We need a three-finger robotic hand for integrators, who usually fit one to a single customer's cell and then leave. That customer's parts vary: one day a 150 mm wide box, the next a round casting or a thin plate. So the hand has to change how it holds without a tool change, in under 1 s, and close in under 1.5 s. It should settle round an odd shape without anyone programming each joint. It holds 6 kg wrapped in the fingers, and when the emergency stop cuts the power the part must stay put. Each fingertip should press with at least 15 N and tell us how hard it presses. We also want touch on the palm and every fingertip, 20 points or more on each.

It goes on small arms with an ISO 9409-1-50-4-M6 flange, so weight and stack height eat their payload: 1.3 kg at most with everything needed to mount it, and the palm no more than 75 mm from the arm's flange. The base should stay inside a 100 mm circle, cable plug aside. The arm gives us 48 V and CAN, and we want one cable for both, with all the electronics in the hand. Average draw should be about 15 W. It works indoors, dry, with no coolant or washdown.

Plan on 60 a year. I'd like to build one for under €9,000, and I don't want to sink money into tooling that 60 sets can't pay back. Fingers will get crashed, so the integrator must be able to swap one on site with hand tools instead of sending the hand back.

---

**What the grip has to survive**

Six kilograms in an enclosing grasp lie on three inner links and three fingertips, about 1 kg on each. With a finger fully open, those loads act 41 and 114 mm from its base joint: about 1.5 N m, or 1.6 with the finger's own weight. A fingertip pushing 20 N, which leaves room above the 15 asked, puts 20 × 0.114 = 2.3 N m on the same joint. Both must hold with the supply cut.

**Eight axes from four motors**

Each finger needs two joints, and two fingers must swing round the palm to face the third or stand beside it. A motor for every finger joint and one for the swing makes seven, with seven servos. That works against the price and fills the base. I use one motor for each finger and one for both swinging fingers, which mirror each other.

In a finger, a 16-tooth pinion drives a 40-tooth and a 30-tooth gear at once. Each turns a single-start worm on a 50-tooth wheel: 125:1 to the base joint and 93.75:1 to the tip. The tip therefore closes a third as far as the link, 46.7° over the link's 140°.

A fixed coupling would not settle round odd shapes. So the 40-tooth gear rides on an M3 × 0.35 thread against two disc springs. When the link is blocked the gear unscrews, and only the tip closes on. That takes up to 4.9 turns, or 1.7 mm; the 4.5 mm wide pinion gives 1.8. Standard M3 × 0.5 would need 2.4.

**Holding without power**

Spur gears with a brake in each finger would cost room and current. A worm with a lead angle of 3.8° locks itself while friction stays above tan 3.8° × cos 20° = 0.063, and greased bronze on steel gives about 0.1. The price is an efficiency of about 36%.

The motor, 18 × 15 mm, gives 20 mN m for good and 60 at peak. At the base joint that is 0.02 × 125 × 0.36 = 0.9 N m and 2.7 N m. The peak puts 2.7 / 0.0125 = 216 N on the wheel's teeth; the thrust ball bearings at the worm's ends are rated at 900. The base pin runs in plain flanged bushes, since a stall on the open stop would dent ball bearings of that size.

The springs' preload, about 225 N, makes the clutch let go at roughly 1.1 N m at the link. A heavier load rests on the locked worm and never reaches the clutch.

**Getting force to the fingertip, and measuring it**

Gears along a 70 mm link would need several idlers, each with play. Two opposed 1 mm wire ropes on a radius of 7.2 mm fit inside a spine 7.6 mm thick. At 20 N the tip joint needs 1.1 N m, so a rope carries 1.1 / 0.0072 = 150 N of the 650 that breaks it. The motor gives 1.1 / (93.75 × 0.36) = 33 mN m, within its peak, and the worm then holds.

A wheel on a small beam spreads both ropes by 3.5°. Their pretension cancels, and the beam feels 0.061 of the difference: 9.2 N at full force. At the gauge, 11.5 mm from the wheel, that is 9.2 × 11.5 / 2.81 = 38 MPa, a clear signal in aluminium.

**Keeping the palm low**

A motor with encoder and pinion is 34 mm long. Standing under the arms, it would bring the palm to about 100 mm. I lay the finger motors inside the arms and the frame, and stand the spread motor in a tower opposite the third finger. The palm pad's top is then 61.9 mm above the hand's mounting face, and 66.9 above the arm's flange with the 5 mm adapter.

Each swinging arm turns in a 15 × 21 bearing in the base and a 5 × 11 in the palm, 28.3 mm apart. Its share of the payload and its own weight, about 2.6 N m, load each with 90 N. The arms are 24.6 mm wide on a 25 mm pitch, so three fingers stand side by side.

**The spread, and its thin margin**

Spur gears give 80/16 × 63/18 = 17.5:1, and an idler turns the second arm the other way. At 85% the motor gives 0.30 N m for good and 0.89 at peak. With the hand on its side, the two open fingers weigh an estimated 0.295 N m on it. That leaves under 1% for good, on an estimate, so the locks named in the check below must carry it. A worm here would lock, but I have kept the flat spur train, which fits under the arms. The spread can therefore be driven backward.

**Sixty sets a year**

A €12,000 casting tool adds €200 to each hand in its first year, for one piece. So housings, arms, knuckles and fingertips are milled or turned from 6061. The link spines and the fingertips' cheeks are 7075. Plates are cut from sheet, which keeps them flat and simple. Worms are case-hardened 16MnCr5, and their wheels phosphor bronze, hobbed by sinking in a hob of the worm's size. The lead and gear guards have awkward shapes and light duty, so they are printed in PA12. Only the rubber pads need moulds, and those are simple two-part ones. All three fingers are alike, which triples the batches of their pieces.

Bearings, stators, rotors, springs, ropes with their ball ends, connectors and 24-cell tactile arrays are bought.

**One cable in, many leads inside**

A keyed push-pull socket in the base's side brings 48 V and CAN; the shell's wall takes the cable's pull. Four servo modules sit under a round connector board and shed heat into the foot through soft pads. Leads pass down the hollow spread journals. At each base joint the sensor leads run through the hollow pin and make a flat coil of 1.5 turns, which takes the joint's travel by bending. Printed guards keep leads out of the gears.

**Building it and swapping a finger**

Motors are built and run on the bench, slid into their seats and held by one set screw each. Frame and arms go on the base, then the spread gears from below. The fingers slide onto the arms and the frame, and get their link covers once they are screwed on; palm, boards and foot close the hand. A ring nut and two dowels join it to the adapter.

To change a finger, swing the arms clear of the third finger and half close the one you change, since the open link hides one screw. Then take off its left cover, draw the plug and undo three screws. The new one finds its zero on the open stop, and its clutch current is trimmed.

**Check against the brief**

- 6 kg with power cut: missed in some poses. The finger joints lock at a friction of 0.1, still to be proved under load on a shaking arm, but nothing locks the spread: with the hand on its side, a part's weight can swing half-turned arms, powered or not. Before release, each swinging arm needs a spring-set lock of its own, freed only for swinging, that holds more than 3.9 N m: half of the 6 kg on an open finger, and the finger's own weight. Palm height and mass must then be checked again. The model doesn't have these locks yet.
- 150 mm box: met for width. With opposed fingertips upright, the gap is 2 × (105.3 − 9.7) = 191 mm.
- Thin plate: met for reach. With the links 86° closed, opposed pads reach the middle: 50 + 1.8 − 41.8 − 10.5 = −0.5 mm.
- Closing under 1.5 s, new grip under 1 s: to be tested. At the planned 140°/s and 360°/s they take 1.0 and 0.5 s plus ramps; the motors turn at only 2,900 and 1,050 rpm.
- Settling round shapes: to be tested. The clutch's release depends on friction, hence the trimming, and the link won't close against more than about 1.1 N m.
- 15 N at the fingertip, measured: to be tested; sized for 20.
- Touch points: met, 24 on the palm and each fingertip, for 20 asked.
- Mass: met as drawn, 1.05 kg of 1.3 with adapter and ring nut; mounting screws and locks come on top.
- Palm height: met as drawn, 66.9 mm of 75.
- Base circle: met, 91 mm of 100 over the socket's flange.
- Flange, 48 V and CAN on one cable, electronics inside: met, with four M6 screws on a 50 mm circle, a four-pole socket and the servo modules in the base.
- 15 W average: to be tested. Locked fingers need no holding current, but the spread does until its locks are in.
- Dry indoor use: met. There are no seals, so it must stay there.
- Finger swap with hand tools: met for the swap itself; trimming the clutch afterwards also needs a force gauge. That stays open: spare fingers must come ready trimmed, or the buyer be asked to allow the gauge.
- €9,000 and tooling: not costed; quotes for all pieces, the pad moulds and the hob must be added up before release. Four motors, identical fingers and almost no tooling serve it.

The worm wheels' sunk hobbing and the spread motor's temperature need the first trials.

design.py (build123d, millimetres) builds the pieces and their assembly, and ends with product, the parts list, where each made piece names the folder of its shop programs. Its other words: bodies: what moves as one, the first standing still; joins: how the copies of a body hold; joints: a tree, each at 0 in the pose drawn; stops: copies that meet at the end of a range; couples: gears, screws, belts and cables; cables: drawn only; order: each copy with the way it comes from, and how far; show: about six seconds of the product at work; stands: false if it is held, hung or bolted down; mounted: what a wall, door or bench holds; part_of: the larger machine; yearly: how many are made in a year; spec: the ratings, loads, sizes and flows of such a product; drives: what moves each axis; tools: tool points with their payload; tolerances: datums, sizes and fits that matter, by piece. Part 1 of 4:

FILE: design.py
import functools
import math
from typing import NamedTuple

from build123d import *


# ---------------------------------------------------------------- sizes
# Heights count from the mounting face. A finger has its own frame on its spread axis: x outward, y to its left.

# Axes
SPREAD_Y = 25
JOINT_X, JOINT_Z = 50, 58
LINK_LENGTH = 70
LINK_OPEN, TIP_OPEN = 2.5, 40.5
SPREAD_RANGE, BASE_RANGE = 180, 140

# Base
BASE_D, BASE_LOW, BASE_TOP, BASE_ROUND = 89, 6.5, 25, 1
ROOM_D, ROOF_Z, BOSS_Z = 83.2, 23.3, 20.2
SPIGOT_D, SPIGOT_TOP = 84.5, 13
FOOT_THREAD, FOOT_PITCH, THREAD_TOP = 85, 1, 4.5
FOOT_BORE, FOOT_FLOOR = 79, 1
POST_ANGLES, POST_WIDTH, FOOT_DOWEL_R, BOARD_SCREW_R = (45, 135, 225, 315), 5.5, 30, 35.5
RING_LOW, RING_TOP = -2.2, 6.3
ADAPTER_D, FLANGE_D, FLANGE_T, ADAPTER_T, ADAPTER_BORE = 78, 83, 1.1, 5, 27
ISO_CIRCLE, ISO_PILOT, PILOT_LENGTH, ISO_DOWEL = 50, 31.5, 2.5, 6  # ISO 9409-1-50-4-M6
SIDE_Z, SIDE_SCREW_ANGLES, LAMP_ANGLE, LAMP_D = 10.5, (100, 220, 340), 270, 3
INLET_ANGLE, INLET_Z, INLET_SEAT, INLET_WALL, NUT_ROOM = 25, 15, 44.15, 1.8, 13.4  # in the base's side, under F1
INLET_THREAD, INLET_PITCH, INLET_FLATS, INLET_FLANGE, INLET_LENGTH = 9, 0.6, 8.2, (10, 1.2), 19.5  # LEMO 0B fixed socket
INLET_NUT, CONTACT_OFF = (11, 2), 0.9

# Frame, tower and palm
HALF = 12.3
FRAME_TOP = 49.8
TOWER_END, TOWER_SEAM, TOWER_SEAM_Z, TOWER_PEAK, TOWER_LOW = -42.5, -33.5, 53.3, 58.3, 51.4
TOWER_SCREW_X, TOWER_SCREW_Y, TOWER_SCREW_SEAT = -30.5, 8.7, 50.7
BUMPER_X, BUMPER_Z, BUMPER_D, BUMPER_T = -29.2, 27.9, 4.5, 1.5
PALM_HALF, PALM_R, PALM_CORNER, PALM_TOP, PALM_ROUND = 26, 44, 11, 59.3, 2
PAD_INSET, PAD_EDGE, PAD_CROWN = 2.4, 1.2, 2.6
NOTCH_Y, NOTCH_WIDTH, NOTCH_SCREW_X, NOTCH_SCREW_SEAT = 9.7, 1.6, 24.5, 54.3
PALM_FLOOR, CARRIER_T, PALM_LEAD_Z = 51.6, 1.2, 53

# Arm and knuckle
ARM_LOW, ARM_TOP, ARM_SEAM, ARM_FRONT = 26, 49.4, 10, 35
ARM_SPOT, ARM_SPOT_D = (24.3, -9), 1.6
JOURNAL_D, JOURNAL_LOW, COLLAR_D, STUB_D, WIRE_BORE = 14.99, 19.8, 17, 5, 8
KNUCKLE_R, VALLEY_X, CHAMFER_X, CHAMFER_Z = 15.4, 28.2, 50.5, 33.3
SLOT_HALF = 4.1
SPLIT_Y, WHEEL_ROOM_R, WHEEL_ROOM_Y = -0.3, 13.5, 7.35
PLATE_T, PLATE_LOW, PLATE_TOP, PLATE_SCREW_Y, PLATE_SCREW_Z = 1.5, 33, 50.3, 9.3, (36.4, 47.4)
COVER_T, COVER_R, COVER_FOOT, COVER_SCREWS = 1, 7, 39, ((40.7, 32.4), (55, 32.4))
CHANNEL_WIDTH, CHANNEL_Z, CHANNEL_Y, CHANNEL_MOUTH_Y = 2.6, 35.2, 10.35, 8.8
PLUG_WIDTH, PLUG_LENGTH, PLUG_T, PLUG_X, PLUG_Y, PLUG_Z = 4.8, 3.8, 1, 52.5, 10.2, 47.4
BUSH_D, BUSH_LENGTH, BUSH_FLANGE_D, BUSH_FLANGE_T, BUSH_FLOAT = 6, 3.5, 10, 0.5, 0.05
COIL_ROOM_D, COIL_INNER, COIL_OUTER, COIL_TURNS = 10, 2.5, 4.5, 1.5  # the leads' coil under the left cover

# Finger gearing: 16 teeth on 40 and 30, single-start worms on 50
PINION_TEETH, CLUTCH_TEETH, TIP_GEAR_TEETH, WHEEL_TEETH = 16, 40, 30, 50
SPUR_MODULE, SPUR_SHIFT, SPUR_BACKLASH = 0.3, 0.5, 0.03
KNUCKLE_BACKLASH = 0.05  # on the worms' two spur gears, which mesh across the seam between arm and knuckle
WORM_MODULE, WORM_PITCH_D, WORM_BACKLASH = 0.5, 7.5, 0.08
TOOTH_GAIN = 0.2  # the bronze teeth are this much thicker than standard, and the steel thread this much thinner
BASE_WORM_Y, TIP_WORM_Y = 5.4, -5.6
WORM_HALF, WORM_NECK, WORM_INNER, WORM_OUTER, WORM_FLOAT = 4.5, 6, -6.7, 7.1, 0.05  # along the worm from the joint
WORM_SHIM, WORM_END_SUNK = (8, 4, 0.1), 0.4  # DIN 988, and how far the worm ends inside its outer thrust bearing
GEAR_FACE, CLUTCH_WIDTH, TIP_GEAR_WIDTH, PINION_WIDTH = -15.4, 2.5, 3, 4.5
CLUTCH_THREAD, CLUTCH_PITCH, CLUTCH_END, CLUTCH_RUN_OUT = 3, 0.35, -18.5, 0.95  # 5.1 free turns
SPRING_D, SPRING_BORE, SPRING_T, SPRING_STACK = 10, 3.2, 0.5, 1.45  # two rim to rim, as set; each 0.85 high when free
LEAD_GUARD_GAP, LEAD_GUARD_PLAY, LEAD_GUARD_TOP, LIP_UNDER, LEAD_NOTCH = 0.4, 0.15, 39.2, 1.8, 1.4
WHEEL_WIDTH, WHEEL_D, WHEEL_HUB_D, WHEEL_RIM_D, WHEEL_SCREW_R, THROAT_R = 3.2, 26.2, 6.8, 21, 7.2, 4
PIN_D, PIN_BORE, PIN_HALF, PIN_COLLAR_D, PIN_COLLAR_T, PIN_FLAT = 4.995, 2.6, 10, 6.5, 0.5, 2.7

# Motor, along its shaft from the face of the front shield
MOTOR_FACE, CAN_D, STATOR_D, STATOR_BORE, SHIELD_D, SHIELD_T, RIM_BORE = 27.5, 19, 18, 9.4, 17.98, 3.5, 16.3
STACK_FRONT, STACK_REAR, END_TURNS = -5.9, -16.9, 2
REAR_BEARING, MOTOR_REAR, SHAFT_END, REAR_ROOM, REAR_ROOM_D = -19.3, -26.3, -24.3, -29.3, 17
PINION_START, PINION_BORE, LEAD_WAY_R, LEAD_WAY_D = 2.8, 2.5, 9.6, 5
MAGNET_D, MAGNET_L, MAGNET_SUNK = 1.5, 1.5, 0.8
HOLDER_D, HOLDER_HEAD, HOLDER_STEM_D, HOLDER_STEM = 2.5, 1.2, 1.5, 1.5
MOTOR_SCREW_Z, MOTOR_SCREW_LENGTH, DIMPLE_R, RIM_NOTCH = -21, 4, 8.2, 3.2

# Spread gearing: 80/16 x 63/18 = 17.5
REDUCTION_TEETH, CLUSTER_TEETH, IDLER_TEETH, SPREAD_TEETH = 80, 18, 30, 63
SPREAD_MODULE, SPREAD_BACKLASH, CLUSTER_ANGLE = 0.5, 0.05, 104
SPREAD_MOTOR_Z, SPREAD_BOSS_D = 20, 21
GEAR_LOW, GEAR_WIDTH, REDUCTION_LOW, REDUCTION_WIDTH, CLUSTER_SEAT = 16.3, 3.5, 13.2, 2.5, 7.5
STUD_D, STUD_HEAD, STUD_HEAD_T, STUD_SLOT, STUD_RELIEF, STUD_THREAD, IDLER_SEAT = 5, 7, 1.2, 0.8, 1.1, 4.6, 17.2
GEAR_SCREW_R, F3_LEAD_X, PALM_LEAD_X = 5.75, 17, -37.5
GUARD_WALL, GUARD_GAP, GUARD_WELL, GUARD_FLOOR, GUARD_TOP, GUARD_BOSS_D = 0.8, 0.5, 12.2, 15.7, 19.6, 4.6

# Inner link, from the base joint
SPINE_HALF, SPINE_R, SPINE_END_R = 3.8, 11.8, 9.5
SPINE_FLOOR, GROOVE_Y = 1.4, 2.9
LINK_COVER_HALF, LINK_COVER_FROM, LINK_COVER_TO, LINK_COVER_TOP = 10.5, 16.4, 59.6, 14.2
LINK_PLATE_T, LINK_WALL, LINK_HOLLOW_FROM, LINK_HOLLOW_TO = 1.5, 1.3, 24, 54.2
RELIEF_LENGTH, RELIEF_DEPTH = 3.5, 0.7
LINK_COVER_SCREWS = ((21.5, -0.5), (56.5, -4.5))
ROPE_D, ROPE_Y, ROPE_GROOVE, PULLEY_R, FLANGE_R = 1, -1.6, 1.1, 7.2, 8
BALL_D, BALL_R, DRUM_BALL_ANGLES, PULLEY_BALL_ANGLE = 2.8, 7.1, (140, 185), -30
DRUM_TRAY_R, SENSOR_TRAY_R, PULLEY_TRAY_R, ROPE_WINDOW, ROPE_WINDOW_Y = 10, 9.4, 8.7, (-36, 50), -0.8
SENSOR_X, SENSOR_R, BEAM_ROOT, BEAM_START, BEAM_HEIGHT = 44, 8.2, 24.6, 30, 3.6
BEAM_Y, BEAM_ROOT_Y, GAUGE_X = 0.1, -0.6, 32.5

# Fingertip, from the tip joint
TIP_HALF, TIP_R, TIP_SEAM, TIP_ROUND = 11.4, 9.7, 10.2, 3
TIP_TAPER, PAD_START, BELLY_R, BELLY_ANGLE, NOSE_R = 6.5, 20.5, 230, 7.5, 9
TIP_SCREW_X, TIP_SCREW_Z, SPOT_X, SPOT_D = 13.5, (2, -5.8), 15.5, 3.4
TONGUE_Y, TONGUE_LOW, TONGUE_TOP, TONGUE_END, PULLEY_FACE = 8, -8.1, 4.4, 16.5, 0.9
BACK_FROM, BACK_HALF, BACK_Z, LID_T, LID_END = 19, 8.2, -6.1, 1, 56
RIM_END, RIM_Z, RIM_ROUND, LID_HOLE_X, LID_HOLE_Y, LID_HOLE_D = 48.5, -7.5, 2.6, 40, 6.4, 1.2
NAIL_T, NAIL_FROM, NAIL_END, NAIL_SCREW_X, NAIL_SCREW_Y, NAIL_SLOT = 0.8, 44, 59.6, 48, 4.3, 3
FINGER_PAD_HALF, FINGER_PAD_T = 8.4, 1.5
ARRAY_HALF, ARRAY_T, CAVITY_HALF, CAVITY_STEPS = 6.5, 0.5, 7.4, ((31, 4.8), (38.5, 3.5), (45.5, 2))  # each step's end and floor
UNDERCUT_HALF, UNDERCUT_Z, UNDERCUT_R, NOSE_BAY_END, NOSE_BAY_TOP = 10.1, -5.3, 5, 52.5, -0.5
TERMINAL_D, TERMINAL_FLATS, TERMINAL_FROM, TERMINAL_END, BARREL_D, BARREL_LENGTH, TAKE_UP = 3.6, 3, 7.6, 16.4, 2.2, 3.8, 1.2
TIP_LEAD_Y, TIP_LEAD_Z, TAIL_X = 3.3, -2, 28

# Boards
MAIN_D, MAIN_Z, MAIN_T = 77, 6.4, 1.6
MODULE_R, MODULE_LENGTH, MODULE_WIDTH, MODULE_Z, MODULE_T = 23, 23, 22, 2.9, 1
MODULE_ANGLES, HEADER_X = (90, 270, 0, 180), 9.6
POWER_PINS, POWER_PITCH, SIGNAL_PINS, SIGNAL_PITCH, DRIVER_SIZE = 8, 2, 13, 1.27, (4.4, 9.7, 1.2)
ENCODER_D, ENCODER_T, ENCODER_SCREW_R, ENCODER_SCREW_ANGLE, ENCODER_PAD_R, ENCODER_FLAT, ENCODER_TURN = 12.2, 0.8, 4.4, 28, 4.3, 5.3, 33

# Leads. The service loop's corners and its lacing are seen from a servo module's middle; sleeves are (outside, inside, length).
LOOP_HIGH, LOOP_LOW, LACING_Y, LACING_T, BUNDLE_D = 13, 9.5, -13, 0.45, 3
SERVICE_LOOP = ((3.4, -21, LOOP_HIGH), (8.6, -20.2, LOOP_LOW), (11.3, -1.5, LOOP_LOW))
INLET_LOOP_R, INLET_LOOP_REACH, INLET_LOOP_HIGH, INLET_LOOP_LOW = 20, 18, 19.9, 10.6
ARM_SLEEVE, LEAD_SLEEVE, ARM_SLEEVE_Z, SLEEVE_SPRING = (8, 6, 11.4), (2.5, 2, 4.6), 15.4, 0.08

# Ball bearings (bore, outside, width), cap screws (head diameter, head height, key) and flat heads (head, countersink)
B683, B684, B685, B6702 = (3, 7, 3), (4, 9, 4), (5, 11, 3), (15, 21, 4)
MR84, MR95, THRUST = (4, 8, 2), (5, 9, 2.5), (4, 9, 4)
PITCH = {1.6: 0.35, 2: 0.4, 2.5: 0.45, 3: 0.5}
CAP_HEAD = {1.6: (3, 1.6, 1.5), 2: (3.8, 2, 1.5), 2.5: (4.5, 2.5, 2), 3: (5.5, 3, 2.5)}
FLAT_HEAD = {1.6: (3, 3.6), 2: (3.8, 4.4)}

# Fits. Dowels are m6: tight in a hole reamed to size, and a slide in one 0.02 over.
LEAD_IN, HEAD_SUNK, GLUE_GAP, END_FLOAT, SHEET_PLAY = 0.3, 0.2, 0.02, 0.1, 0.25
BEARING_PRESS, BEARING_SLIDE, PIN_PRESS = 0.005, 0.005, 0.025
# The gears' seats are H7 on h6, the cluster's on h7, and carry the motor's peak at their loosest.
PINION_PRESS, GEAR_PRESS, CLUSTER_PRESS = 0.02, 0.025, 0.04

X, Y, Z = Vector(1, 0, 0), Vector(0, 1, 0), Vector(0, 0, 1)
LEFT, RIGHT = 1, -1
LOW = (Align.CENTER, Align.CENTER, Align.MIN)


# ---------------------------------------------------------------- geometry that follows from the sizes
def polar(radius, angle, centre=(0, 0)):
    return centre[0] + radius * math.cos(math.radians(angle)), centre[1] + radius * math.sin(math.radians(angle))


def heading(a, b):
    return math.degrees(math.atan2(b[1] - a[1], b[0] - a[0]))


def apex(a, to_a, b, to_b):
    """The point at these distances from a and b, to the right of the way from a to b."""
    span = math.dist(a, b)
    return polar(to_a, heading(a, b) - math.degrees(math.acos((to_a**2 + span**2 - to_b**2) / (2 * to_a * span))), a)


def centres(module, teeth, other):
    return module * (teeth + other) / 2


def meshing(centre, teeth, turn, other, other_teeth):
    """How far the other gear stands turned, so that its gaps take this one's teeth."""
    line = heading(centre, other)
    return (line + 180 + 180 / other_teeth - (turn - line) * teeth / other_teeth) % (360 / other_teeth)


WORM_LEAD = math.pi * WORM_MODULE
LEAD_ANGLE = math.degrees(math.atan(WORM_MODULE / WORM_PITCH_D))
WHEEL_R = WORM_MODULE * WHEEL_TEETH / 2
WHEEL_TWIST = math.degrees(math.tan(math.radians(LEAD_ANGLE)) / WHEEL_R)  # degrees a millimetre
WORM_Z = JOINT_Z - WHEEL_R - WORM_PITCH_D / 2
BASE_WORM, TIP_WORM = (BASE_WORM_Y, WORM_Z), (TIP_WORM_Y, WORM_Z)
MOTOR = apex(TIP_WORM, centres(SPUR_MODULE, PINION_TEETH, TIP_GEAR_TEETH), BASE_WORM, centres(SPUR_MODULE, PINION_TEETH, CLUTCH_TEETH))
LEAD_WAY = polar(LEAD_WAY_R, 0, MOTOR)
TIP_RATIO = CLUTCH_TEETH / TIP_GEAR_TEETH - 1
TIP_RANGE = BASE_RANGE * TIP_RATIO
KNUCKLE_END = JOINT_X + KNUCKLE_R
PLATE_X = KNUCKLE_END - PLATE_T
RECESS_Y = HALF - COVER_T
SPINE_TAPER = math.degrees(math.asin((SPINE_R - SPINE_END_R) / LINK_LENGTH))

F1_AXIS, F2_AXIS = (0, SPREAD_Y), (0, -SPREAD_Y)
CLUSTER = polar(centres(SPREAD_MODULE, SPREAD_TEETH, CLUSTER_TEETH), CLUSTER_ANGLE, F2_AXIS)
IDLER = apex(CLUSTER, centres(SPREAD_MODULE, CLUSTER_TEETH, IDLER_TEETH), F1_AXIS, centres(SPREAD_MODULE, IDLER_TEETH, SPREAD_TEETH))
SPREAD_MOTOR = (CLUSTER[0] - math.sqrt(centres(SPUR_MODULE, PINION_TEETH, REDUCTION_TEETH) ** 2 - CLUSTER[1] ** 2), 0)
SPREAD_LEAD_WAY = polar(LEAD_WAY_R, 180, SPREAD_MOTOR)


def spread_timing(turn):
    """With F2's gear turned so far: how the cluster, the idler and F1's gear stand."""
    cluster = meshing(F2_AXIS, SPREAD_TEETH, turn, CLUSTER, CLUSTER_TEETH)
    idler = meshing(CLUSTER, CLUSTER_TEETH, cluster, IDLER, IDLER_TEETH)
    return cluster, idler, meshing(IDLER, IDLER_TEETH, idler, F1_AXIS, SPREAD_TEETH)


GEAR_TURN = spread_timing(0)[2] / 2  # both spread gears sit alike on their arms, and the arms mirror each other
CLUSTER_TURN, IDLER_TURN, _ = spread_timing(GEAR_TURN)


def spine_back(x):
    """Height of the open link's back above the mounting face."""
    slope = math.radians(LINK_OPEN + SPINE_TAPER)
    return JOINT_Z - SPINE_R / math.cos(slope) + (x - JOINT_X) * math.tan(slope)


# ---------------------------------------------------------------- features
def level(z):
    return Plane.XY.offset(z)


def flank(y):
    """A side view: x to the right, z up. It extrudes toward -y."""
    return Plane.XZ.offset(-y)


def across(x):
    """An end view: y to the right, z up. It extrudes toward +x."""
    return Plane.YZ.offset(x)


def prism(face, view, start, end, mode=Mode.ADD):
    """Extrudes a sketch from one level, flank or cross plane to another."""
    extrude(view(start) * face, amount=abs(end - start), dir=view(end).origin - view(start).origin, mode=mode)


def outline(*corners):
    with BuildSketch(mode=Mode.PRIVATE) as sketch:
        Polygon(*corners, align=None)
    return sketch.sketch


def disc(d, *places):
    with BuildSketch(mode=Mode.PRIVATE) as sketch:
        with Locations(*(places or [(0, 0)])):
            Circle(d / 2)
    return sketch.sketch


def oblong(x0, x1, y0, y1, corner=0):
    with BuildSketch(mode=Mode.PRIVATE) as sketch:
        with Locations(((x0 + x1) / 2, (y0 + y1) / 2)):
            Rectangle(abs(x1 - x0), abs(y1 - y0))
        if corner:
            fillet(sketch.vertices(), corner)
    return sketch.sketch


def track(width, *points):
    """What a cutter of this width leaves along the points."""
    with BuildSketch(mode=Mode.PRIVATE) as sketch:
        for a, b in zip(points, points[1:]):
            with Locations(((a[0] + b[0]) / 2, (a[1] + b[1]) / 2)):
                SlotCenterToCenter(math.dist(a, b), width, rotation=heading(a, b))
    return sketch.sketch


def wrap(*wheels):
    """The taut line round wheels (x, y, radius), anticlockwise."""
    normals = [heading(a, b) - math.degrees(math.acos((a[2] - b[2]) / math.dist(a[:2], b[:2]))) for a, b in zip(wheels, wheels[1:] + wheels[:1])]
    edges = []
    for k, (wheel, ahead) in enumerate(zip(wheels, wheels[1:] + wheels[:1])):
        turn = (normals[k] - normals[k - 1]) % 360
        edges.append(Edge.make_three_point_arc(*(polar(wheel[2], normals[k - 1] + turn * t, wheel) for t in (0, 0.5, 1))))
        edges.append(Edge.make_line(polar(wheel[2], normals[k], wheel), polar(ahead[2], normals[k], ahead)))
    return Wire(edges)


def stepped(start, *steps, lead=LEAD_IN):
    """The (radius, z) line of a shaft, from steps (diameter, end), with a chamfer at both ends; lead is negative for a bore."""
    line = []
    for d, end in steps:
        line += [(d / 2, start), (d / 2, end)]
        start = end
    (r0, z0), (r1, z1) = line[0], line[-1]
    return [(r0 - lead, z0), (r0, z0 + abs(lead)), *line[1:-1], (r1, z1 - abs(lead)), (r1 - lead, z1)] if lead else line


def turned(outside, inside=None, mode=Mode.ADD):
    """Revolves what lies between two (radius, z) lines, both with z rising."""
    inside = inside or [(0, outside[0][1]), (0, outside[-1][1])]
    revolve(Plane.XZ * outline(*dict.fromkeys(outside + inside[::-1])), Axis.Z, mode=mode)


class Bore(NamedTuple):
    """A hole from its mouth along a way. kind: drill, ream, tap, flat (flat floor) or seat (flat floor, fine bored). sink: diameter of its 90 degree mouth."""

    at: Vector
    way: Vector
    d: float
    depth: float
    kind: str = "drill"
    sink: float = 0
    through: bool = False

    @property
    def drill_d(self):
        return {"tap": self.d - PITCH.get(self.d, 0), "ream": round(self.d - 0.2, 1)}.get(self.kind, self.d)

    @property
    def drill_depth(self):
        return self.depth + (0 if self.through else {"tap": 2 * PITCH.get(self.d, 0), "ream": 0.6}.get(self.kind, 0))

    def place(self, deeper=0):
        """Where a screw or pin sits in it, its own z pointing out of the hole."""
        return Location(Plane(self.at + self.way * deeper, z_dir=-self.way))


def bores(points, way, d, depth, kind="drill", sink=0, through=False):
    sink = sink or (d + 2 * LEAD_IN) * (kind in ("ream", "seat"))
    return [Bore(Vector(p), Vector(way), d, depth, kind, sink, through) for p in points]


def tapped(points, way, d, engaged):
    return bores(points, way, d, engaged + 2 * PITCH[d], "tap")


def countersunk(points, way, d, depth, sunk=0):
    return bores(points, way, d + 0.2, depth, sink=FLAT_HEAD[d][1] + 2 * sunk, through=True)


def counterbored(points, way, d, seat, depth):
    """The counterbores first, then the clearance holes under them."""
    under = [Vector(p) + way * seat for p in points]
    return bores(points, way, CAP_HEAD[d][0] + 0.3, seat, "flat") + bores(under, way, d + 0.2, depth - seat, through=True)


def drill(holes):
    for hole in holes:
        r, core, mouth = hole.d / 2, hole.drill_d / 2, max(hole.sink - hole.d, 0) / 2
        wall = [(0, 0.05), (r + mouth + 0.05 * bool(mouth), 0.05), (r, -mouth), (r, -hole.depth)]
        if hole.through or hole.kind in ("flat", "seat"):
            floor = [(0, -hole.depth)]
        else:
            floor = [(core, -hole.depth), (core, -hole.drill_depth), (0, -hole.drill_depth - core * math.tan(math.radians(20)))]
        place = hole.place()
        revolve(place * (Plane.XZ * outline(*dict.fromkeys(wall + floor))), Axis(hole.at, hole.way), mode=Mode.SUBTRACT)


def tip_diameter(module, teeth, shift=0):
    return module * (teeth + 2 + 2 * shift)


def toothed(module, teeth, backlash, shift=0, deeper=0):
    """Involute teeth, 20 degrees, the first on the x axis."""
    pitch_r, pressure = module * teeth / 2, math.radians(20)
    base_r, tip_r = pitch_r * math.cos(pressure), tip_diameter(module, teeth, shift) / 2
    radii = (tip_r - 2.25 * module - deeper, tip_r - 1.1 * module - deeper / 2, tip_r)
    thickness = module * (math.pi / 2 + 2 * shift * math.tan(pressure)) - backlash
    rolls = [math.acos(min(1, base_r / r)) for r in radii]
    halves = [math.degrees(thickness / 2 / pitch_r + math.tan(pressure) - pressure - math.tan(a) + a) for a in rolls]
    edges = []
    for k in range(teeth):
        up, down = ([polar(r, 360 * k / teeth + way * h) for r, h in zip(radii, halves)] for way in (-1, 1))
        root_end = polar(radii[0], 360 * (k + 1) / teeth - halves[0])
        edges += [Edge.make_three_point_arc(*up), Edge.make_line(up[2], down[2]), Edge.make_three_point_arc(*down[::-1]), Edge.make_line(down[0], root_end)]
    return Face(Wire(edges))


def hexagon(across_flats):
    return outline(*(polar(across_flats / math.sqrt(3), 60 * k) for k in range(6)))


def edges_at(part, y):
    return part.edges().filter_by(lambda e: all(abs(p.Y - y) < 1e-4 for p in (e @ 0, e @ 0.5, e @ 1)))


def radial(angles, radius, z, maker):
    """Holes that point at the hand's axis."""
    return [hole for a in angles for hole in maker([(*polar(radius, a), z)], -Vector(polar(1, a)))]


# ---------------------------------------------------------------- foot and base
FOOT_DOWELS = [(*polar(FOOT_DOWEL_R, a), 0) for a in (POST_ANGLES[0], POST_ANGLES[-1])]  # a quarter turn apart, so that the hand goes on one way only
BOARD_SCREWS = [polar(BOARD_SCREW_R, a) for a in POST_ANGLES]

PILOT_END = -ADAPTER_T - PILOT_LENGTH
ADAPTER_OUTSIDE = stepped(PILOT_END, (ISO_PILOT - 0.02, -ADAPTER_T), (ADAPTER_D, -FLANGE_T), (FLANGE_D, 0))
ADAPTER_INSIDE = stepped(PILOT_END, (ADAPTER_BORE, 0), lead=-0.5)
ADAPTER_HOLES = [
    *bores([(*polar(ISO_CIRCLE / 2, a), 0) for a in (0, 90, 180, 270)], -Z, 6.6, ADAPTER_T, sink=13.6, through=True),
    *bores([(*polar(ISO_CIRCLE / 2, 135), 0)], -Z, ISO_DOWEL, ADAPTER_T, "ream", through=True),
    *bores(FOOT_DOWELS, -Z, 3, ADAPTER_T, "ream", through=True),
]


def make_arm_adapter():
    """Its pilot centres it on an ISO 9409-1-50-4-M6 flange, and the ring nut draws the foot onto it."""
    with BuildPart() as adapter:
        turned(ADAPTER_OUTSIDE, ADAPTER_INSIDE)
        drill(ADAPTER_HOLES)
    return adapter.part


RING_OUTSIDE = stepped(RING_LOW, (BASE_D, RING_TOP), lead=0.6)
RING_INSIDE = stepped(RING_LOW, (ADAPTER_D + 0.4, -FLANGE_T), (FOOT_THREAD + 0.3, 0.9), (FOOT_THREAD, RING_TOP), lead=-LEAD_IN)


def make_ring_nut():
    with BuildPart() as ring:
        turned(RING_OUTSIDE, RING_INSIDE)
    return ring.part


FOOT_OUTSIDE = stepped(0, (FOOT_THREAD, THREAD_TOP), (FOOT_THREAD - 1.6, BASE_LOW), (SPIGOT_D - 0.05, SPIGOT_TOP))
FOOT_INSIDE = [(0, 0), (0, MAIN_Z), (FOOT_BORE / 2, MAIN_Z), *stepped(MAIN_Z, (FOOT_BORE, SPIGOT_TOP), lead=-LEAD_IN)[2:]]
FOOT_WALL = (SPIGOT_D - FOOT_BORE) / 2 + 0.3
FOOT_HOLES = [
    *bores([(*p, MAIN_Z) for p in BOARD_SCREWS], -Z, 2, MAIN_Z, "tap", through=True),
    *bores(FOOT_DOWELS, Z, 3.02, 3.3, "ream"),
    *radial(SIDE_SCREW_ANGLES, SPIGOT_D / 2, SIDE_Z, lambda at, way: bores(at, way, 2, FOOT_WALL, "tap", through=True)),
    *radial([LAMP_ANGLE], SPIGOT_D / 2, SIDE_Z, lambda at, way: bores(at, way, LAMP_D + 0.4, FOOT_WALL, through=True)),
]


def at_inlet(x):
    """A cross plane square to the inlet, with its origin on the inlet's axis."""
    return Plane((*polar(x, INLET_ANGLE), INLET_Z), x_dir=polar(1, INLET_ANGLE + 90), z_dir=polar(1, INLET_ANGLE))


def inlet_section(play=0):
    return disc(INLET_THREAD + 2 * play) & oblong(-INLET_THREAD, INLET_THREAD, -INLET_FLATS / 2 - play, INLET_FLATS / 2 + play)


def make_foot():
    """Threaded M85 x 1. Its floor cools the servo modules, and four posts carry the connector board."""
    with BuildPart() as foot:
        turned(FOOT_OUTSIDE, FOOT_INSIDE)
        with BuildSketch(level(FOOT_FLOOR)) as tray:
            Circle(FOOT_BORE / 2)
            for angle in POST_ANGLES:
                add(track(POST_WIDTH, polar(FOOT_DOWEL_R, angle), polar(FOOT_BORE, angle)), mode=Mode.SUBTRACT)
            fillet(tray.vertices().filter_by(lambda v: math.hypot(v.X, v.Y) > FOOT_BORE / 2 - 1), 3.2)
        extrude(amount=MAIN_Z - FOOT_FLOOR, mode=Mode.SUBTRACT)
        nut_way = oblong(FOOT_BORE / 2 - 2, BASE_D / 2, -NUT_ROOM / 2, NUT_ROOM / 2).rotate(Axis.Z, INLET_ANGLE)
        prism(nut_way, level, INLET_Z - NUT_ROOM / 2, SPIGOT_TOP, Mode.SUBTRACT)
        drill(FOOT_HOLES)
    return foot.part


SHELL_OUTSIDE = [*stepped(BASE_LOW, (BASE_D, BASE_TOP), lead=0.6)[:2], (BASE_D / 2, BASE_TOP)]
SHELL_INSIDE = [*stepped(BASE_LOW, (SPIGOT_D, SPIGOT_TOP), (ROOM_D, BOSS_Z), lead=-LEAD_IN)[:-2], (ROOM_D / 2, BOSS_Z), (0, BOSS_Z), (0, BASE_TOP)]
FRAME_SCREWS = [(20.5, y) for y in (-10, 10)]
TOWER_SCREWS = [(TOWER_SCREW_X, y) for y in (-TOWER_SCREW_Y, TOWER_SCREW_Y)]
FRAME_DOWEL = (9.5, 9.3)
GUARD_SCREWS = [(14, y) for y in (-9.5, 9.5)]
SHELL_SCREW_HOLES = radial(SIDE_SCREW_ANGLES, BASE_D / 2, SIDE_Z, lambda at, way: countersunk(at, way, 2, 2.5, HEAD_SUNK))
SHELL_HOLES = [
    *bores([(*p, BASE_TOP) for p in (F1_AXIS, F2_AXIS)], -Z, B6702[1] + GLUE_GAP, B6702[2], "seat"),
    *bores([(*p, BASE_TOP - B6702[2]) for p in (F1_AXIS, F2_AXIS)], -Z, 19.4, BASE_TOP - B6702[2] - BOSS_Z, "flat", through=True),
    *bores([(*SPREAD_MOTOR, BASE_TOP)], -Z, SPREAD_BOSS_D, BASE_TOP - BOSS_Z, "seat", through=True),
    *bores([(*p, BASE_TOP) for p in TOWER_SCREWS], -Z, 2.5, BASE_TOP - BOSS_Z, "tap", through=True),
    *bores([(*p, BASE_TOP) for p in (CLUSTER, IDLER)], -Z, 3, BASE_TOP - BOSS_Z, "tap", through=True),
    *bores([(*p, BASE_TOP) for p in FRAME_SCREWS], -Z, 2.7, BASE_TOP - ROOF_Z, through=True),
    *bores([(*FRAME_DOWEL, BASE_TOP)], -Z, 2, 3, "ream"),
    *bores([(F3_LEAD_X, 0, BASE_TOP)], -Z, WIRE_BORE, BASE_TOP - BOSS_Z, sink=WIRE_BORE + 0.6, through=True),
    *bores([(*p, BASE_TOP) for p in GUARD_SCREWS], -Z, 2, BASE_TOP - BOSS_Z, "tap", through=True),
    *bores([(PALM_LEAD_X, 0, BASE_TOP)], -Z, 4, BASE_TOP - ROOF_Z, through=True),
    *SHELL_SCREW_HOLES,
    *radial([LAMP_ANGLE], BASE_D / 2, SIDE_Z, lambda at, way: bores(at, way, LAMP_D + 0.1, 2.5, through=True)),
]


def make_base_shell():
    """Its wall is clamped between the inlet's flange and nut, so that it takes the cable's pull. The hole is the LEMO 0B cut-out, 9.1 with flats 8.3 apart."""
    with BuildPart() as shell:
        turned(SHELL_OUTSIDE, SHELL_INSIDE)
        fillet(shell.edges().group_by(Axis.Z)[-1], BASE_ROUND)
        with BuildSketch(level(BOSS_Z)) as roof:
            Circle(ROOM_D / 2)
            add(oblong(-34, F3_LEAD_X + 0.5, -12.2, 12.2, 3), mode=Mode.SUBTRACT)
            add(track(23, F1_AXIS, F2_AXIS), mode=Mode.SUBTRACT)
            fillet(roof.vertices().filter_by(lambda v: abs(abs(v.X) - 11.5) < 0.01 and abs(v.Y) < 13), 2.6)
        extrude(amount=ROOF_Z - BOSS_Z, mode=Mode.SUBTRACT)
        nut_seat = oblong(ROOM_D / 2 - 6, INLET_SEAT - INLET_WALL, -NUT_ROOM / 2 - 2.6, NUT_ROOM / 2 + 2.6, 2.6).rotate(Axis.Z, INLET_ANGLE)
        prism(nut_seat, level, BASE_LOW, ROOF_Z, Mode.SUBTRACT)
        prism(disc(INLET_FLANGE[0] + 0.4), at_inlet, INLET_SEAT, BASE_D / 2 + 1, Mode.SUBTRACT)
        with BuildSketch(at_inlet(INLET_SEAT)) as cut_out:
            add(inlet_section(0.05))
            fillet(cut_out.vertices().filter_by(lambda v: abs(v.Y) > 1), 1.6)
        extrude(amount=-2 * INLET_WALL, mode=Mode.SUBTRACT)
        drill(SHELL_HOLES)
        prism(track(LEAD_WAY_D + 0.4, SPREAD_MOTOR, polar(1, 180, SPREAD_LEAD_WAY)), level, BOSS_Z, BASE_TOP, Mode.SUBTRACT)
    return shell.part


# ---------------------------------------------------------------- frame, palm and arms
CAN_WAY_D = CAN_D + 0.3


def motor_bores(face, way):
    """The seat that a motor slides into as one cartridge, and room for its encoder."""
    return [
        *bores([face], way, CAN_D, -MOTOR_REAR, "seat", sink=CAN_D + 0.2),
        *bores([face + way * -MOTOR_REAR], way, REAR_ROOM_D, MOTOR_REAR - REAR_ROOM, "flat"),
    ]


def motor_screw_hole(mouth, way, to_axis):
    return bores([mouth], way, 2.5, to_axis - CAN_D / 2 + 0.2, "tap", through=True)


KNUCKLE_SCREWS, KNUCKLE_SCREW_SEAT = [(y, 28.4) for y in (-8.9, 8.9)], 49.5
KNUCKLE_DOWELS = {LEFT: (9.4, 32), RIGHT: (-2.2, 47.6)}
TIE_SCREW = (-PLATE_SCREW_Y, PLATE_SCREW_Z[1])
WORM_ENCODER_SCREWS = [polar(ENCODER_SCREW_R, ENCODER_TURN + way * ENCODER_SCREW_ANGLE, BASE_WORM) for way in (-1, 1)]
DRIVE_HOLES = [
    *bores([(ARM_FRONT, *LEAD_WAY)], -X, LEAD_WAY_D, ARM_FRONT - MOTOR_FACE - REAR_ROOM - 0.3),
    *motor_bores(Vector(MOTOR_FACE, *MOTOR), -X),
    *tapped([(ARM_FRONT, *p) for p in (*KNUCKLE_SCREWS, TIE_SCREW)], -X, 2, 5.5),
    *bores([(ARM_FRONT, *p) for p in KNUCKLE_DOWELS.values()], -X, 2, 3, "ream"),
    *tapped([(MOTOR_FACE, *p) for p in WORM_ENCODER_SCREWS], -X, 1.6, 2.2),
]


def gear_room(inset=0):
    with BuildSketch(mode=Mode.PRIVATE) as room:
        add(disc(CAN_WAY_D - 2 * inset, MOTOR))
        add(disc(tip_diameter(SPUR_MODULE, CLUTCH_TEETH, -SPUR_SHIFT) + 0.3 - 2 * inset, BASE_WORM))
        add(disc(tip_diameter(SPUR_MODULE, TIP_GEAR_TEETH, -SPUR_SHIFT) + 0.4 - 2 * inset, TIP_WORM))
    return room.sketch


ARM_GEAR_SCREWS, ARM_GEAR_DOWEL = [polar(GEAR_SCREW_R, a) for a in (60, 180, 300)], polar(GEAR_SCREW_R, 0)
ARM_HOLES = [
    *DRIVE_HOLES,
    *motor_screw_hole((MOTOR_FACE + MOTOR_SCREW_Z, MOTOR[0], ARM_TOP), -Z, ARM_TOP - MOTOR[1]),
    *bores([(*ARM_SPOT, ARM_TOP)], -Z, ARM_SPOT_D, 2),
    *bores([(0, 0, JOURNAL_LOW)], Z, WIRE_BORE, MOTOR[1] - JOURNAL_LOW, sink=WIRE_BORE + 0.4),
    *tapped([(*p, JOURNAL_LOW) for p in ARM_GEAR_SCREWS], Z, 1.6, 3.1),
    *bores([(*ARM_GEAR_DOWEL, JOURNAL_LOW)], Z, 2, 3.5, "ream"),
]
SEAM_DEPTH = 0.2


def make_spread_arm():
    """Houses a finger's motor, and turns on a hollow journal in the base and a stub in the palm."""
    with BuildPart() as arm:
        with BuildSketch(level(ARM_LOW)):
            Circle(HALF)
            add(oblong(0, ARM_FRONT, -HALF, HALF))
        extrude(amount=ARM_TOP - ARM_LOW)
        turned(stepped(JOURNAL_LOW, (JOURNAL_D, BASE_TOP), (COLLAR_D, ARM_LOW), (6.8, FRAME_TOP), (STUB_D + BEARING_PRESS, FRAME_TOP + B685[2])))
        for side in (LEFT, RIGHT):
            vee = outline((ARM_SEAM, side * (HALF - SEAM_DEPTH)), (ARM_SEAM - 1, side * (HALF + 1 - SEAM_DEPTH)), (ARM_SEAM + 1, side * (HALF + 1 - SEAM_DEPTH)))
            prism(vee, level, ARM_LOW, ARM_TOP, Mode.SUBTRACT)
        prism(gear_room(), across, MOTOR_FACE, ARM_FRONT, Mode.SUBTRACT)
        drill(ARM_HOLES)
    return arm.part


PALM_SCREWS = [(x, y) for x in (-6.5, 19) for y in (-9.3, 9.3)]
PALM_DOWELS = [(6, y) for y in (-8.5, 8.5)]
NOTCH_SCREWS = [(NOTCH_SCREW_X, y) for y in (-NOTCH_Y, NOTCH_Y)]
TOWER_COVER_SCREWS = [(y, 39) for y in (-5.5, 5.5)]
TOWER_SCREW_HOLES = counterbored([(*p, TOWER_PEAK) for p in TOWER_SCREWS], -Z, 2.5, TOWER_PEAK - TOWER_SCREW_SEAT, TOWER_PEAK - TOWER_SCREW_SEAT + 10)
BUMPER_HOLES = [hole for side in (LEFT, RIGHT) for hole in bores([(BUMPER_X, side * HALF, BUMPER_Z)], -side * Y, BUMPER_D, BUMPER_T - 0.35, "flat")]
FRAME_HOLES = [
    *DRIVE_HOLES,
    *bores([(*SPREAD_LEAD_WAY, SPREAD_MOTOR_Z)], Z, LEAD_WAY_D, -REAR_ROOM - 0.3),
    *motor_bores(Vector(*SPREAD_MOTOR, SPREAD_MOTOR_Z), Z),
    *motor_screw_hole((MOTOR_FACE + MOTOR_SCREW_Z, MOTOR[0], FRAME_TOP), -Z, FRAME_TOP - MOTOR[1]),
    *motor_screw_hole((SPREAD_MOTOR[0], HALF, SPREAD_MOTOR_Z - MOTOR_SCREW_Z), -Y, HALF),
    *bores([(-0.5, 0, BASE_TOP)], Z, WIRE_BORE, MOTOR[1] - BASE_TOP),
    *TOWER_SCREW_HOLES,
    *bores([(*p, BASE_TOP) for p in TOWER_SCREWS], Z, 2.7, TOWER_SCREW_SEAT - 10 - BASE_TOP, through=True),
    *tapped([(*p, BASE_TOP) for p in FRAME_SCREWS], Z, 2.5, 3.3),
    *bores([(*FRAME_DOWEL, BASE_TOP)], Z, 2.02, 3.3, "ream"),
    *tapped([(*p, FRAME_TOP) for p in PALM_SCREWS], -Z, 2.5, 4.2),
    *tapped([(*p, FRAME_TOP) for p in NOTCH_SCREWS], -Z, 1.6, 3.5),
    *bores([(*p, FRAME_TOP) for p in PALM_DOWELS], -Z, 2, 3, "ream"),
    *tapped([(TOWER_SEAM, *p) for p in TOWER_COVER_SCREWS], X, 2, 3),
    *bores([(TOWER_SEAM, 0, PALM_LEAD_Z - 1.5)], X, 2, -PALM_HALF - TOWER_SEAM, through=True),
    *BUMPER_HOLES,
]
FRAME_LEAD_GROOVE = 1.6


def make_frame():
    """Carries the palm, and houses F3's motor lying and the spread motor upright."""
    step = -PALM_HALF - 0.1
    side = outline((TOWER_SEAM, BASE_TOP), (ARM_FRONT - 5, BASE_TOP), (ARM_FRONT - 5, ARM_LOW), (ARM_FRONT, ARM_LOW), (ARM_FRONT, ARM_TOP), (PALM_HALF, ARM_TOP),
                   (PALM_HALF, FRAME_TOP), (step, FRAME_TOP), (step, TOWER_PEAK), (TOWER_SEAM, TOWER_SEAM_Z))
    with BuildPart() as frame:
        prism(side, flank, HALF, -HALF)
        prism(disc(SPREAD_BOSS_D - 0.03, SPREAD_MOTOR), level, SPREAD_MOTOR_Z, BASE_TOP)
        prism(gear_room(), across, MOTOR_FACE, ARM_FRONT, Mode.SUBTRACT)
        prism(track(WIRE_BORE + 0.4, (-0.5, 0), (F3_LEAD_X, 0)), level, BASE_TOP, BASE_TOP + FRAME_LEAD_GROOVE, Mode.SUBTRACT)
        drill(FRAME_HOLES)
    return frame.part


TOWER_COVER_HOLES = countersunk([(TOWER_END, *p) for p in TOWER_COVER_SCREWS], X, 2, TOWER_SEAM - TOWER_END)


def make_tower_cover():
    """Closes the way of the palm's lead down into the base."""
    with BuildPart() as cover:
        with BuildSketch(flank(HALF)) as side:
            Polygon((TOWER_END, BASE_TOP), (TOWER_SEAM, BASE_TOP), (TOWER_SEAM, TOWER_SEAM_Z), (TOWER_SEAM - 2.8, TOWER_LOW), (TOWER_END, TOWER_LOW), align=None)
            fillet(side.vertices().filter_by(lambda v: abs(v.Y - TOWER_LOW) < 0.01), 2.8)
        extrude(amount=2 * HALF)
        with BuildSketch(across(TOWER_SEAM)) as hollow:
            add(oblong(1.4 - HALF, HALF - 1.4, BASE_TOP + 1.4, TOWER_LOW - 1.4, 2.6))
            add(track(5.4, (0, BASE_TOP - 3), (0, BASE_TOP + 5)))
            for y, z in TOWER_COVER_SCREWS:
                add(track(4.4, (y, z), (3 * y, z)), mode=Mode.SUBTRACT)
            fillet(hollow.vertices().filter_by(lambda v: abs(v.X) > HALF - 1.5 and abs(v.Y - z) < 3), 2.6)
        extrude(amount=-6.5, mode=Mode.SUBTRACT)
        prism(track(3.2, (0, TOWER_LOW - 3.9), (0, PALM_LEAD_Z - 2.4)), across, TOWER_SEAM - 0.9, TOWER_SEAM, Mode.SUBTRACT)
        drill(TOWER_COVER_HOLES)
    return cover.part


def palm_outline(inset=0):
    with BuildSketch(mode=Mode.PRIVATE) as plan:
        Circle(PALM_R - inset)
        Rectangle(2 * (PALM_HALF - inset), 3 * PALM_R, mode=Mode.INTERSECT)
        fillet(plan.vertices().filter_by(lambda v: abs(v.Y) > 1), PALM_CORNER - inset)
    return plan.sketch


CARRIER_INSET, CARRIER_Z = 4.2, PALM_TOP - CARRIER_T
PALM_BOSS_TOP = 54.6
PALM_HOLES = [
    *bores([(*p, PALM_TOP) for p in NOTCH_SCREWS], -Z, CAP_HEAD[1.6][0] + 0.3, PALM_TOP - NOTCH_SCREW_SEAT, "flat"),
    *bores([(*p, FRAME_TOP) for p in NOTCH_SCREWS], Z, 1.8, NOTCH_SCREW_SEAT - FRAME_TOP, through=True),
    *bores([(*p, FRAME_TOP) for p in (F1_AXIS, F2_AXIS)], Z, B685[1], B685[2] + END_FLOAT, "seat"),
    *bores([(*p, FRAME_TOP + B685[2] + END_FLOAT) for p in (F1_AXIS, F2_AXIS)], Z, 9, 0.5, "flat"),
    *bores([(*p, FRAME_TOP) for p in PALM_SCREWS], Z, 2.7, PALM_FLOOR - FRAME_TOP, through=True),
    *bores([(*p, FRAME_TOP) for p in PALM_DOWELS], Z, 2.02, PALM_FLOOR - FRAME_TOP, "ream", through=True),
    *bores([(-PALM_HALF, 0, PALM_LEAD_Z - 0.8)], X, 3, 8, "flat"),
]


def make_palm():
    with BuildPart() as palm:
        prism(palm_outline(), level, FRAME_TOP, PALM_TOP)
        fillet(palm.edges().group_by(Axis.Z)[-1], PALM_ROUND)
        prism(palm_outline(CARRIER_INSET), level, CARRIER_Z, PALM_TOP, Mode.SUBTRACT)
        with BuildSketch(level(PALM_FLOOR)) as hollow:
            add(palm_outline(CARRIER_INSET + 1.5))
            add(oblong(-PALM_HALF, PALM_HALF, -14.5, 14.5), mode=Mode.SUBTRACT)
            fillet(hollow.vertices().filter_by(lambda v: abs(v.Y) < 15), 3.2)
            add(oblong(-PALM_HALF + CARRIER_INSET + 0.2, PALM_HALF - CARRIER_INSET - 0.2, -13, 13, 3.2))
        extrude(amount=CARRIER_Z - PALM_FLOOR, mode=Mode.SUBTRACT)
        prism(disc(14, F1_AXIS, F2_AXIS), level, PALM_FLOOR, PALM_BOSS_TOP)
        for y in (-NOTCH_Y, NOTCH_Y):
            prism(oblong(PALM_HALF - CARRIER_INSET - 1, PALM_HALF + 1, y - NOTCH_WIDTH / 2, y + NOTCH_WIDTH / 2), level, CARRIER_Z, PALM_TOP, Mode.SUBTRACT)
        drill(PALM_HOLES)
    return palm.part


def make_palm_pad():
    rise, reach = PAD_CROWN - PAD_EDGE, PALM_R - PAD_INSET
    with BuildPart() as pad:
        with BuildSketch(Plane.XZ):
            with BuildLine():
                Polyline((0, PAD_CROWN), (0, 0), (PALM_R, 0), (PALM_R, PAD_CROWN - rise * (PALM_R / reach) ** 2))
                TangentArc((0, PAD_CROWN), (PALM_R, PAD_CROWN - rise * (PALM_R / reach) ** 2), tangent=(1, 0))
            make_face()
        revolve(axis=Axis.Z)
        prism(palm_outline(PAD_INSET), level, 0, 2 * PAD_CROWN, Mode.INTERSECT)
        fillet(pad.faces().sort_by(Axis.Z)[-1].outer_wire().edges(), 0.8)
        prism(disc(3.4, *((PALM_HALF - PAD_INSET, y) for y in (-NOTCH_Y, NOTCH_Y))), level, 0, 2 * PAD_CROWN, Mode.SUBTRACT)
    return pad.part

# ---------------------------------------------------------------- motors
# Each motor is built and run on the bench. It slides into its seat, and one set screw holds and clocks it.
# Stator and rear shield are bonded in one bore of the front shield's can, which centres them within 0.02 and 0.01; the air gap is 0.3.
FRONT_SHIELD_OUTSIDE = stepped(MOTOR_REAR, (CAN_D - 0.02, 0), lead=0.1)
FRONT_SHIELD_INSIDE = stepped(MOTOR_REAR, (STATOR_D, STACK_FRONT), (RIM_BORE, -SHIELD_T), (B683[1] + 0.01, B683[2] + END_FLOAT - SHIELD_T), (6.5, 0), lead=-0.1)
FRONT_SHIELD_HOLES = bores([(CAN_D / 2, 0, MOTOR_SCREW_Z)], -X, 2.7, (CAN_D - STATOR_D) / 2 + 0.2, through=True)


def make_front_shield():
    """Its skirt is the motor's can, slotted for the winding's leads. Its bearing floats; the rear one locates the rotor."""
    with BuildPart() as shield:
        turned(FRONT_SHIELD_OUTSIDE, FRONT_SHIELD_INSIDE)
        prism(track(RIM_NOTCH, (0, MOTOR_REAR - RIM_NOTCH), (0, STACK_REAR + 1 - RIM_NOTCH / 2)), flank, 0, -CAN_D, Mode.SUBTRACT)
        drill(FRONT_SHIELD_HOLES)
    return shield.part


ENCODER_SCREWS = [polar(ENCODER_SCREW_R, way * ENCODER_SCREW_ANGLE) for way in (-1, 1)]
REAR_SHIELD_OUTSIDE = stepped(MOTOR_REAR, (SHIELD_D, STACK_REAR), lead=0.15)
REAR_SHIELD_INSIDE = [*stepped(MOTOR_REAR, (5.8, REAR_BEARING - B683[2]), (B683[1] + GLUE_GAP, REAR_BEARING), lead=-LEAD_IN), (RIM_BORE / 2, REAR_BEARING), (RIM_BORE / 2, STACK_REAR)]
REAR_SHIELD_HOLES = [
    *bores([(-2.3, 0, MOTOR_REAR)], Z, 9.4, 1.4, "flat"),
    *bores([(*p, MOTOR_REAR) for p in ENCODER_SCREWS], Z, 1.6, 2.75, "tap"),
    *bores([(SHIELD_D / 2, 0, MOTOR_SCREW_Z)], -X, 2.7, SHIELD_D / 2 - DIMPLE_R, "flat"),
]


def make_rear_shield():
    """Holds the rear bearing and the encoder board. The set screw's tip passes the can and sits in its dimple, and the winding's leads leave by the notch in its rim."""
    with BuildPart() as shield:
        turned(REAR_SHIELD_OUTSIDE, REAR_SHIELD_INSIDE)
        prism(oblong(-RIM_NOTCH / 2, RIM_NOTCH / 2, -SHIELD_D, 0), level, REAR_BEARING, STACK_REAR, Mode.SUBTRACT)
        drill(REAR_SHIELD_HOLES)
    return shield.part


ROTOR_JOURNAL = B683[0] + BEARING_PRESS
ROTOR_SHAFT = stepped(SHAFT_END, (ROTOR_JOURNAL, REAR_BEARING), (4, STACK_FRONT), (5, STACK_FRONT + 1.6), (4, -SHIELD_T), (ROTOR_JOURNAL, PINION_START),
                      (PINION_BORE + PINION_PRESS, PINION_START + PINION_WIDTH), lead=0.15)
ROTOR_MAGNET_HOLE = bores([(0, 0, SHAFT_END)], Z, MAGNET_D + 0.05, MAGNET_SUNK, "flat")


def make_rotor_shaft():
    with BuildPart() as shaft:
        turned(ROTOR_SHAFT)
        drill(ROTOR_MAGNET_HOLE)
    return shaft.part


def make_stator():
    with BuildPart() as stator:
        turned(stepped(STACK_REAR - END_TURNS, (15.8, STACK_REAR), (STATOR_D - 0.04, STACK_FRONT), (15.8, STACK_FRONT + END_TURNS), lead=0),
               stepped(STACK_REAR - END_TURNS, (10.2, STACK_REAR), (STATOR_BORE, STACK_FRONT), (10.2, STACK_FRONT + END_TURNS), lead=0))
    return stator.part


def make_rotor():
    with BuildPart() as rotor:
        turned(stepped(STACK_REAR, (STATOR_BORE - 0.6, STACK_FRONT)), stepped(STACK_REAR, (4.03, STACK_FRONT), lead=0))
    return rotor.part


class Gear(NamedTuple):
    """Teeth from z = 0 to width, on a blank with this bore line and these hubs (diameter, from, to)."""

    module: float
    teeth: int
    backlash: float
    shift: float
    width: float
    bore: list
    hubs: tuple = ()
    helix: float = 0

    @property
    def tip_d(self):
        return tip_diameter(self.module, self.teeth, self.shift)


def throat(off_middle):
    """How much further out a worm wheel's teeth stand, this far from its middle."""
    return THROAT_R - math.sqrt(THROAT_R**2 - off_middle**2)


def cut_gear(gear):
    """A gear with a helix is a worm wheel: its tips and flanks wrap round the worm."""
    if gear.helix:
        rises = {z: throat(z - gear.width / 2) for z in (0, gear.width / 2, gear.width)}
        loft([Pos(0, 0, z) * Rot(0, 0, z * WHEEL_TWIST) * toothed(gear.module, gear.teeth, gear.backlash, rise / gear.module, rise) for z, rise in rises.items()])
        prism(disc(WHEEL_D).rotate(Axis.Z, 180 / gear.teeth), level, -1, gear.width + 1, Mode.INTERSECT)
    else:
        prism(toothed(gear.module, gear.teeth, gear.backlash, gear.shift), level, 0, gear.width)
    for d, start, end in gear.hubs:
        prism(disc(d), level, start, end)
    turned(gear.bore, mode=Mode.SUBTRACT)


PINION = Gear(SPUR_MODULE, PINION_TEETH, SPUR_BACKLASH, SPUR_SHIFT, PINION_WIDTH, stepped(0, (PINION_BORE, PINION_WIDTH), lead=-0.1))


def make_pinion():
    """Wide enough to stay in mesh while the clutch gear travels."""
    with BuildPart() as pinion:
        cut_gear(PINION)
    return pinion.part


# ---------------------------------------------------------------- spread gears
SPREAD_HUB = BASE_TOP - B6702[2] - GEAR_LOW
SPREAD_GEAR = Gear(SPREAD_MODULE, SPREAD_TEETH, SPREAD_BACKLASH, 0, GEAR_WIDTH,
                   stepped(0, (B6702[0], CAP_HEAD[1.6][1]), (WIRE_BORE, JOURNAL_LOW - GEAR_LOW), (B6702[0] + 0.02, SPREAD_HUB), lead=-0.2), ((COLLAR_D, GEAR_WIDTH, SPREAD_HUB),))
GEAR_WEB = Pos(0, 0, CAP_HEAD[1.6][1]) * Rot(0, 0, -GEAR_TURN)
SPREAD_GEAR_SCREW_HOLES = bores([(GEAR_WEB * Pos(p)).position for p in ARM_GEAR_SCREWS], Z, 1.8, GEAR_WIDTH - CAP_HEAD[1.6][1], through=True)
SPREAD_GEAR_HOLES = [
    *SPREAD_GEAR_SCREW_HOLES,
    *bores([(GEAR_WEB * Pos(ARM_GEAR_DOWEL)).position], Z, 2.02, GEAR_WIDTH - CAP_HEAD[1.6][1], "ream", sink=2.02, through=True),
    *bores([polar(11.7, 36 * k) for k in range(10)], Z, 4.5, GEAR_WIDTH, through=True),
]


def make_spread_gear():
    with BuildPart() as gear:
        cut_gear(SPREAD_GEAR)
        drill(SPREAD_GEAR_HOLES)
    return gear.part


CLUSTER_LOW = REDUCTION_LOW + REDUCTION_WIDTH
CLUSTER_PINION = Gear(SPREAD_MODULE, CLUSTER_TEETH, SPREAD_BACKLASH, 0, BOSS_Z - 0.3 - CLUSTER_LOW, stepped(-REDUCTION_WIDTH, (STUD_D, BOSS_Z - 0.05 - CLUSTER_LOW), lead=-0.2),
                      ((CLUSTER_SEAT + CLUSTER_PRESS, -REDUCTION_WIDTH, 0), (CLUSTER_SEAT, BOSS_Z - 0.3 - CLUSTER_LOW, BOSS_Z - 0.05 - CLUSTER_LOW)))
REDUCTION_GEAR = Gear(SPUR_MODULE, REDUCTION_TEETH, SPUR_BACKLASH, -SPUR_SHIFT, REDUCTION_WIDTH, stepped(0, (CLUSTER_SEAT, REDUCTION_WIDTH), lead=-0.2))
IDLER_GEAR = Gear(SPREAD_MODULE, IDLER_TEETH, SPREAD_BACKLASH, 0, GEAR_WIDTH,
                  stepped(0, (STUD_HEAD + 0.5, IDLER_SEAT - GEAR_LOW), (STUD_D, BOSS_Z - 0.05 - GEAR_LOW), lead=-0.2), ((CLUSTER_SEAT, GEAR_WIDTH, BOSS_Z - 0.05 - GEAR_LOW),))


def make_cluster_pinion():
    with BuildPart() as pinion:
        cut_gear(CLUSTER_PINION)
    return pinion.part


REDUCTION_HOLES = bores([(*polar(7.5, 45 * k), REDUCTION_WIDTH) for k in range(8)], -Z, 4.5, REDUCTION_WIDTH, through=True)


def make_reduction_gear():
    with BuildPart() as gear:
        cut_gear(REDUCTION_GEAR)
        drill(REDUCTION_HOLES)
    return gear.part


def make_idler():
    with BuildPart() as idler:
        cut_gear(IDLER_GEAR)
    return idler.part


def stud_line(seat):
    """A shoulder screw, M3, with its shoulder at z = 0 and its head under the gear's seat."""
    head = seat - 0.05 - BOSS_Z
    return stepped(head - STUD_HEAD_T, (STUD_HEAD, head), (STUD_D - 0.05, 0), (2.3, STUD_RELIEF), (3, STUD_THREAD), lead=LEAD_IN)


def stud(seat):
    line = stud_line(seat)
    with BuildPart() as screw:
        turned(line)
        prism(oblong(-STUD_HEAD, STUD_HEAD, -STUD_SLOT / 2, STUD_SLOT / 2), level, line[0][1], line[0][1] + STUD_SLOT, Mode.SUBTRACT)
    return screw.part


def make_cluster_stud():
    return stud(REDUCTION_LOW)


def make_idler_stud():
    return stud(IDLER_SEAT)


def round_gears(gap, gears):
    with BuildSketch(mode=Mode.PRIVATE) as plan:
        for centre, gear in gears:
            add(disc(gear.tip_d + 2 * gap, centre))
    return plan.sketch


def make_gear_guard():
    """A pan under the spread gears, with a well for the first stage. It keeps the leads out of the teeth, and the grease off the boards"""
    first = ((CLUSTER, REDUCTION_GEAR), (SPREAD_MOTOR, PINION))
    train = (*first, (IDLER, IDLER_GEAR), (F1_AXIS, SPREAD_GEAR), (F2_AXIS, SPREAD_GEAR))
    under = GUARD_FLOOR - GUARD_WALL
    with BuildPart() as guard:
        with BuildSketch(level(under)):
            add(round_gears(GUARD_GAP + GUARD_WALL, train))
            for x, y in GUARD_SCREWS:
                add(oblong(0, x, y - 2 * GUARD_WALL, y + 2 * GUARD_WALL))
            Circle(ROOM_D / 2 - 0.3, mode=Mode.INTERSECT)
        extrude(amount=GUARD_TOP - under)
        prism(disc(GUARD_BOSS_D, *GUARD_SCREWS), level, under, BOSS_Z)
        prism(round_gears(GUARD_GAP + GUARD_WALL, first), level, GUARD_WELL - GUARD_WALL, under)
        prism(round_gears(GUARD_GAP, train), level, GUARD_FLOOR, BOSS_Z, Mode.SUBTRACT)
        prism(round_gears(GUARD_GAP, first), level, GUARD_WELL, GUARD_FLOOR, Mode.SUBTRACT)
        prism(disc(STUD_HEAD + 2 * GUARD_GAP, CLUSTER), level, GUARD_WELL - GUARD_WALL, GUARD_WELL, Mode.SUBTRACT)
        prism(disc(ARM_SLEEVE[0] + 2 * GUARD_GAP, F1_AXIS, F2_AXIS), level, under, GUARD_FLOOR, Mode.SUBTRACT)
        prism(disc(2.4, *GUARD_SCREWS), level, under, BOSS_Z, Mode.SUBTRACT)
    return guard.part


# ---------------------------------------------------------------- knuckle
VALLEY = (VALLEY_X, ARM_TOP + 0.5)
SLOPE_TOP = polar(KNUCKLE_R, heading((JOINT_X, JOINT_Z), VALLEY) - math.degrees(math.acos(KNUCKLE_R / math.dist((JOINT_X, JOINT_Z), VALLEY))), (JOINT_X, JOINT_Z))
KNUCKLE_ROUND = 1
